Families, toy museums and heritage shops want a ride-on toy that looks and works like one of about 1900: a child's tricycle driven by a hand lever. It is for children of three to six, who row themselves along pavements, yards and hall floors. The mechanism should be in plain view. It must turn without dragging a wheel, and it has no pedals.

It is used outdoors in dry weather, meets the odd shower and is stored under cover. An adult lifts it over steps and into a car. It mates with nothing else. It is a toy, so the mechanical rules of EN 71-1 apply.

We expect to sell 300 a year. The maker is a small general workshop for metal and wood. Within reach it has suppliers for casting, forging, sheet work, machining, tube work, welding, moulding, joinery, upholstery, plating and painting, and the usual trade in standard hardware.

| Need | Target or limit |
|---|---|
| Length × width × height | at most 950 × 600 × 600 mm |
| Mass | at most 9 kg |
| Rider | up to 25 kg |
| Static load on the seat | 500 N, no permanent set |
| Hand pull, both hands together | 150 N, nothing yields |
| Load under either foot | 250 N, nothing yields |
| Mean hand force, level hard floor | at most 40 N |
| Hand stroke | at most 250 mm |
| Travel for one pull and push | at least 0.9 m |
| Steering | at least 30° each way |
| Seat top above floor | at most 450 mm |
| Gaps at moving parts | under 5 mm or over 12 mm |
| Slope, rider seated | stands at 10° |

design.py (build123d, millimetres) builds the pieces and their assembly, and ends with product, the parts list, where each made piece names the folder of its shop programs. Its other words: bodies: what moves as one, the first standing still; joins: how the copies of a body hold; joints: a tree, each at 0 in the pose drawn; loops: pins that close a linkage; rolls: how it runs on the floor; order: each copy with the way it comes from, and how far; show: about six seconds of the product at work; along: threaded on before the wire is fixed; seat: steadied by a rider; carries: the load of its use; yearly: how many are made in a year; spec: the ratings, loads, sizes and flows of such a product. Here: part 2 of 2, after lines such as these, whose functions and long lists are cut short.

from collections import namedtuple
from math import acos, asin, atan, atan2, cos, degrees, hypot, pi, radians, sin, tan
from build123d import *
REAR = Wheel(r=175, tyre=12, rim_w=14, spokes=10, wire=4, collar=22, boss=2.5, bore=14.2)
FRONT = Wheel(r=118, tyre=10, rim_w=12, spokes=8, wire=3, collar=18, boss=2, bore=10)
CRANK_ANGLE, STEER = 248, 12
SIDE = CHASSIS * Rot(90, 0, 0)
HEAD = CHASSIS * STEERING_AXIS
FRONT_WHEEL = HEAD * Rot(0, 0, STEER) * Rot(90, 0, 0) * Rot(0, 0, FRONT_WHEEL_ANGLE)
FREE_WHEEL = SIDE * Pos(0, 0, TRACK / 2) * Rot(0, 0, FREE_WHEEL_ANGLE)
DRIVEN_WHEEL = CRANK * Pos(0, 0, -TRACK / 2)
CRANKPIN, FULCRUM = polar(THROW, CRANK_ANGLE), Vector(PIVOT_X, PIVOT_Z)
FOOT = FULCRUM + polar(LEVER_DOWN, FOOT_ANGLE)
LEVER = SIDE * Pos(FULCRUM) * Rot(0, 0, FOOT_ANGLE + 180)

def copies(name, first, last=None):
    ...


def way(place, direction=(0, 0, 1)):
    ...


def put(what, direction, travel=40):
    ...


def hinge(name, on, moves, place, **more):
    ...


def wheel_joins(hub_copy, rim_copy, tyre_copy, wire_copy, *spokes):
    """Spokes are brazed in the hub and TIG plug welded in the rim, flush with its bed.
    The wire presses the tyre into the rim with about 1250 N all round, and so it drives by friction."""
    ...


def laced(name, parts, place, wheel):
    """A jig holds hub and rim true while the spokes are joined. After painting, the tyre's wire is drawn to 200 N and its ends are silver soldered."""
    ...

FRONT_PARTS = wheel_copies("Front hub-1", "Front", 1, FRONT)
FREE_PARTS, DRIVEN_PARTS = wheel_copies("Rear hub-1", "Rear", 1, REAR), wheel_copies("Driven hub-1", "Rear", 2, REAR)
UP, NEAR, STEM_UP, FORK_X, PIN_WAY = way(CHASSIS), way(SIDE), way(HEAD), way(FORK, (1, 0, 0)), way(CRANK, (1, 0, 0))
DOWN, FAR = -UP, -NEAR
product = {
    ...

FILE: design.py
    "joins": [
        ["Lever strip-1", "Lever strip-2", "weld"],  # spot welds
        ["Stem-1", "Fork-1", "stake"], ["Grip rod-1", "Grip washer-1", "stake"],
        *[["Crank axle-1", copy, "stake"] for copy in copies("Axle washer", 4, 5)],  # by its ears
        *[[copy, "Crank axle-1", "press"] for copy in copies("Clamp collar", 1, 3)],  # by their screws
        *[[pin, "Crank axle-1", "press"] for pin in (*copies("Spring pin", 1, 2), "Drive pin-1")],
        ["Spring pin-1", "Axle cap-2", "press"], ["Spring pin-2", "Axle cap-1", "press"], ["Drive pin-1", "Driven hub-1", "press"],
        ["Bevel washer-1", "Neck-1", "solder"], ["Bevel washer-2", "Neck-1", "solder"], ["Rod bush-1", "Connecting rod-1", "solder"],  # brazed by torch
        *wheel_joins(*FRONT_PARTS), *wheel_joins(*FREE_PARTS), *wheel_joins(*DRIVEN_PARTS),
        ["Seat pad-1", "Seat board-1", "glue"], ["Seat cover-1", "Seat board-1", "glue"],
    ],

    "joints": [
        hinge("crank", "frame", "crank", SIDE),
        hinge("free wheel", "frame", "free wheel", FREE_WHEEL),  # runs on the crank axle; its turns count from the frame
        hinge("lever", "frame", "lever", LEVER, holds_by="hand"),
        hinge("rod", "lever", "rod", SIDE * Pos(FOOT)),
        hinge("steer", "frame", "fork", HEAD, holds_by="hand"),  # has no stop, and is held by the rider's feet
        hinge("front wheel", "fork", "front wheel", FRONT_WHEEL),
    ],
    "loops": [{"between": ["rod", "crank"], "at": (SIDE * Pos(CRANKPIN)).position, "axis": NEAR}],
    "rolls": {"along": [-1, 0, 0], "driven_by": "crank",
              "wheels": [["crank", "Rear tyre-2"], ["free wheel", "Rear tyre-1"], ["front wheel", "Front tyre-1"]]},
    "order": [
        laced("front wheel", FRONT_PARTS, FRONT_WHEEL, FRONT),
        laced("free wheel", FREE_PARTS, FREE_WHEEL, REAR),
        laced("driven wheel", DRIVEN_PARTS, DRIVEN_WHEEL, REAR),
        {"group": "wheel on axle", "steps": [{"put": ["@front wheel"]}, put("Front axle-1", FORK_X, 60)]},
        {"group": "fork", "steps": [
            {"put": ["Fork-1"]}, put("Stem-1", STEM_UP), put("@wheel on axle", -STEM_UP, 160), put("Axle rivet-1", FORK_X, 80),
            put("Footrest-1", FORK_X), put("Footrest-2", -FORK_X),
            put(copies("Footrest rivet", 1, 2), FORK_X, 20), put(copies("Footrest rivet", 3, 4), -FORK_X, 20)]},
        *[{"group": f"hanger {k}", "steps": [{"put": [f"Hanger-{k}"]}, put(f"Brace-{k}", -out), put(copies("Brace rivet", 2 * k - 1, 2 * k), out)]}
          for k, out in ((1, NEAR), (2, FAR))],
        {"group": "rod", "steps": [{"put": ["Connecting rod-1"]}, put("Rod bush-1", NEAR)]},
        {"group": "axle", "steps": [
            {"put": ["Crank axle-1"]}, {"put": ["Axle washer-5", "@rod", "Axle washer-4"], "along": "Crank axle-1"},
            put("Rod sleeve-1", NEAR), put("@hanger 1", NEAR, 220), put("@hanger 2", FAR, 220)]},
        {"group": "lever", "steps": [{"put": ["Lever strip-1"]}, put("Lever strip-2", FAR)]},
        {"group": "fulcrum", "steps": [
            {"put": ["@lever"]}, put("Fulcrum sleeve-1", NEAR), put("Fulcrum lug-1", NEAR), put("Fulcrum lug-2", FAR),
            put("Pivot bolt-1", NEAR), put("Square nut M8-1", FAR)]},
        {"group": "seat", "steps": [{"put": ["Seat board-1"]}, put(copies("Seat bolt", 1, 4), UP), put("Seat pad-1", UP),
            put("Seat cover-1", UP, 70),  # stretched over the pad, and its hem turned under afterwards
            put(copies("Seat washer", 1, 4), DOWN)]},
        {"group": "neck", "steps": [{"put": ["Neck-1"]}, put("Bevel washer-1", -STEM_UP), put("Bevel washer-2", STEM_UP)]},
        {"put": ["Deck-1"]},
        put("@neck", UP), put(copies("Neck bolt", 1, 2), UP), put(copies("Neck washer", 1, 2), DOWN), put(copies("Neck nut", 1, 2), DOWN),
        put(copies("Seat spring", 1, 2), UP), put(copies("Spring bolt", 1, 2), DOWN), put(copies("Square nut M6", 3, 4), UP, 20),
        put("@fulcrum", way(LEVER, (-1, 0, 0)), 320), put(copies("Wood screw", 5, 8), DOWN),
        put("@axle", DOWN, 80), put(copies("Hanger bolt", 1, 2), UP), put(copies("Square nut M6", 1, 2), DOWN, 20), put(copies("Wood screw", 1, 4), DOWN),
        put("Pivot bolt-2", FAR), put("Square nut M8-2", NEAR),
        *[put(copy, NEAR, 170) for copy in ("Axle washer-1", "Clamp collar-1", "Clamp collar-3", "Axle washer-3")],
        put("Axle washer-2", FAR, 170), put("Clamp collar-2", FAR, 170),
        put("@free wheel", NEAR, 90), put("@driven wheel", FAR, 90), put("Axle cap-1", NEAR), put("Axle cap-2", FAR),
        put([*copies("Spring pin", 1, 2), "Drive pin-1"], PIN_WAY, 30),
        put("Grip-1", NEAR), put("Grip-2", FAR), put("Grip washer-1", NEAR), put("Grip washer-2", FAR), put("Grip rod-1", FAR, 250),
        put("@fork", -STEM_UP, 140), put("Stem washer-1", STEM_UP), put("Stem nut-1", STEM_UP), put("Stem nut-2", STEM_UP),
        put("@seat", UP), put(copies("Square nut M5", 1, 4), DOWN, 15),
    ],
    "show": [{"move": {"steer": -STEER}, "seconds": 0.6}, {"move": {"crank": 720}, "seconds": 4, "steady": True},
             {"move": {"steer": -30}, "seconds": 0.7}, {"move": {"steer": 20}, "seconds": 1}],
    "carries": [{"on": ["Seat cover-1"], "newtons": 500}],  # twice a rider of 25 kg
    "seat": "Seat cover-1",
    "spec": {"size": [911, 516, 528], "use": "toy, outdoor",
             "loads": [{"joint": "lever", "newtons": 150}, {"on": "Footrest-1", "newtons": 250}]},
}
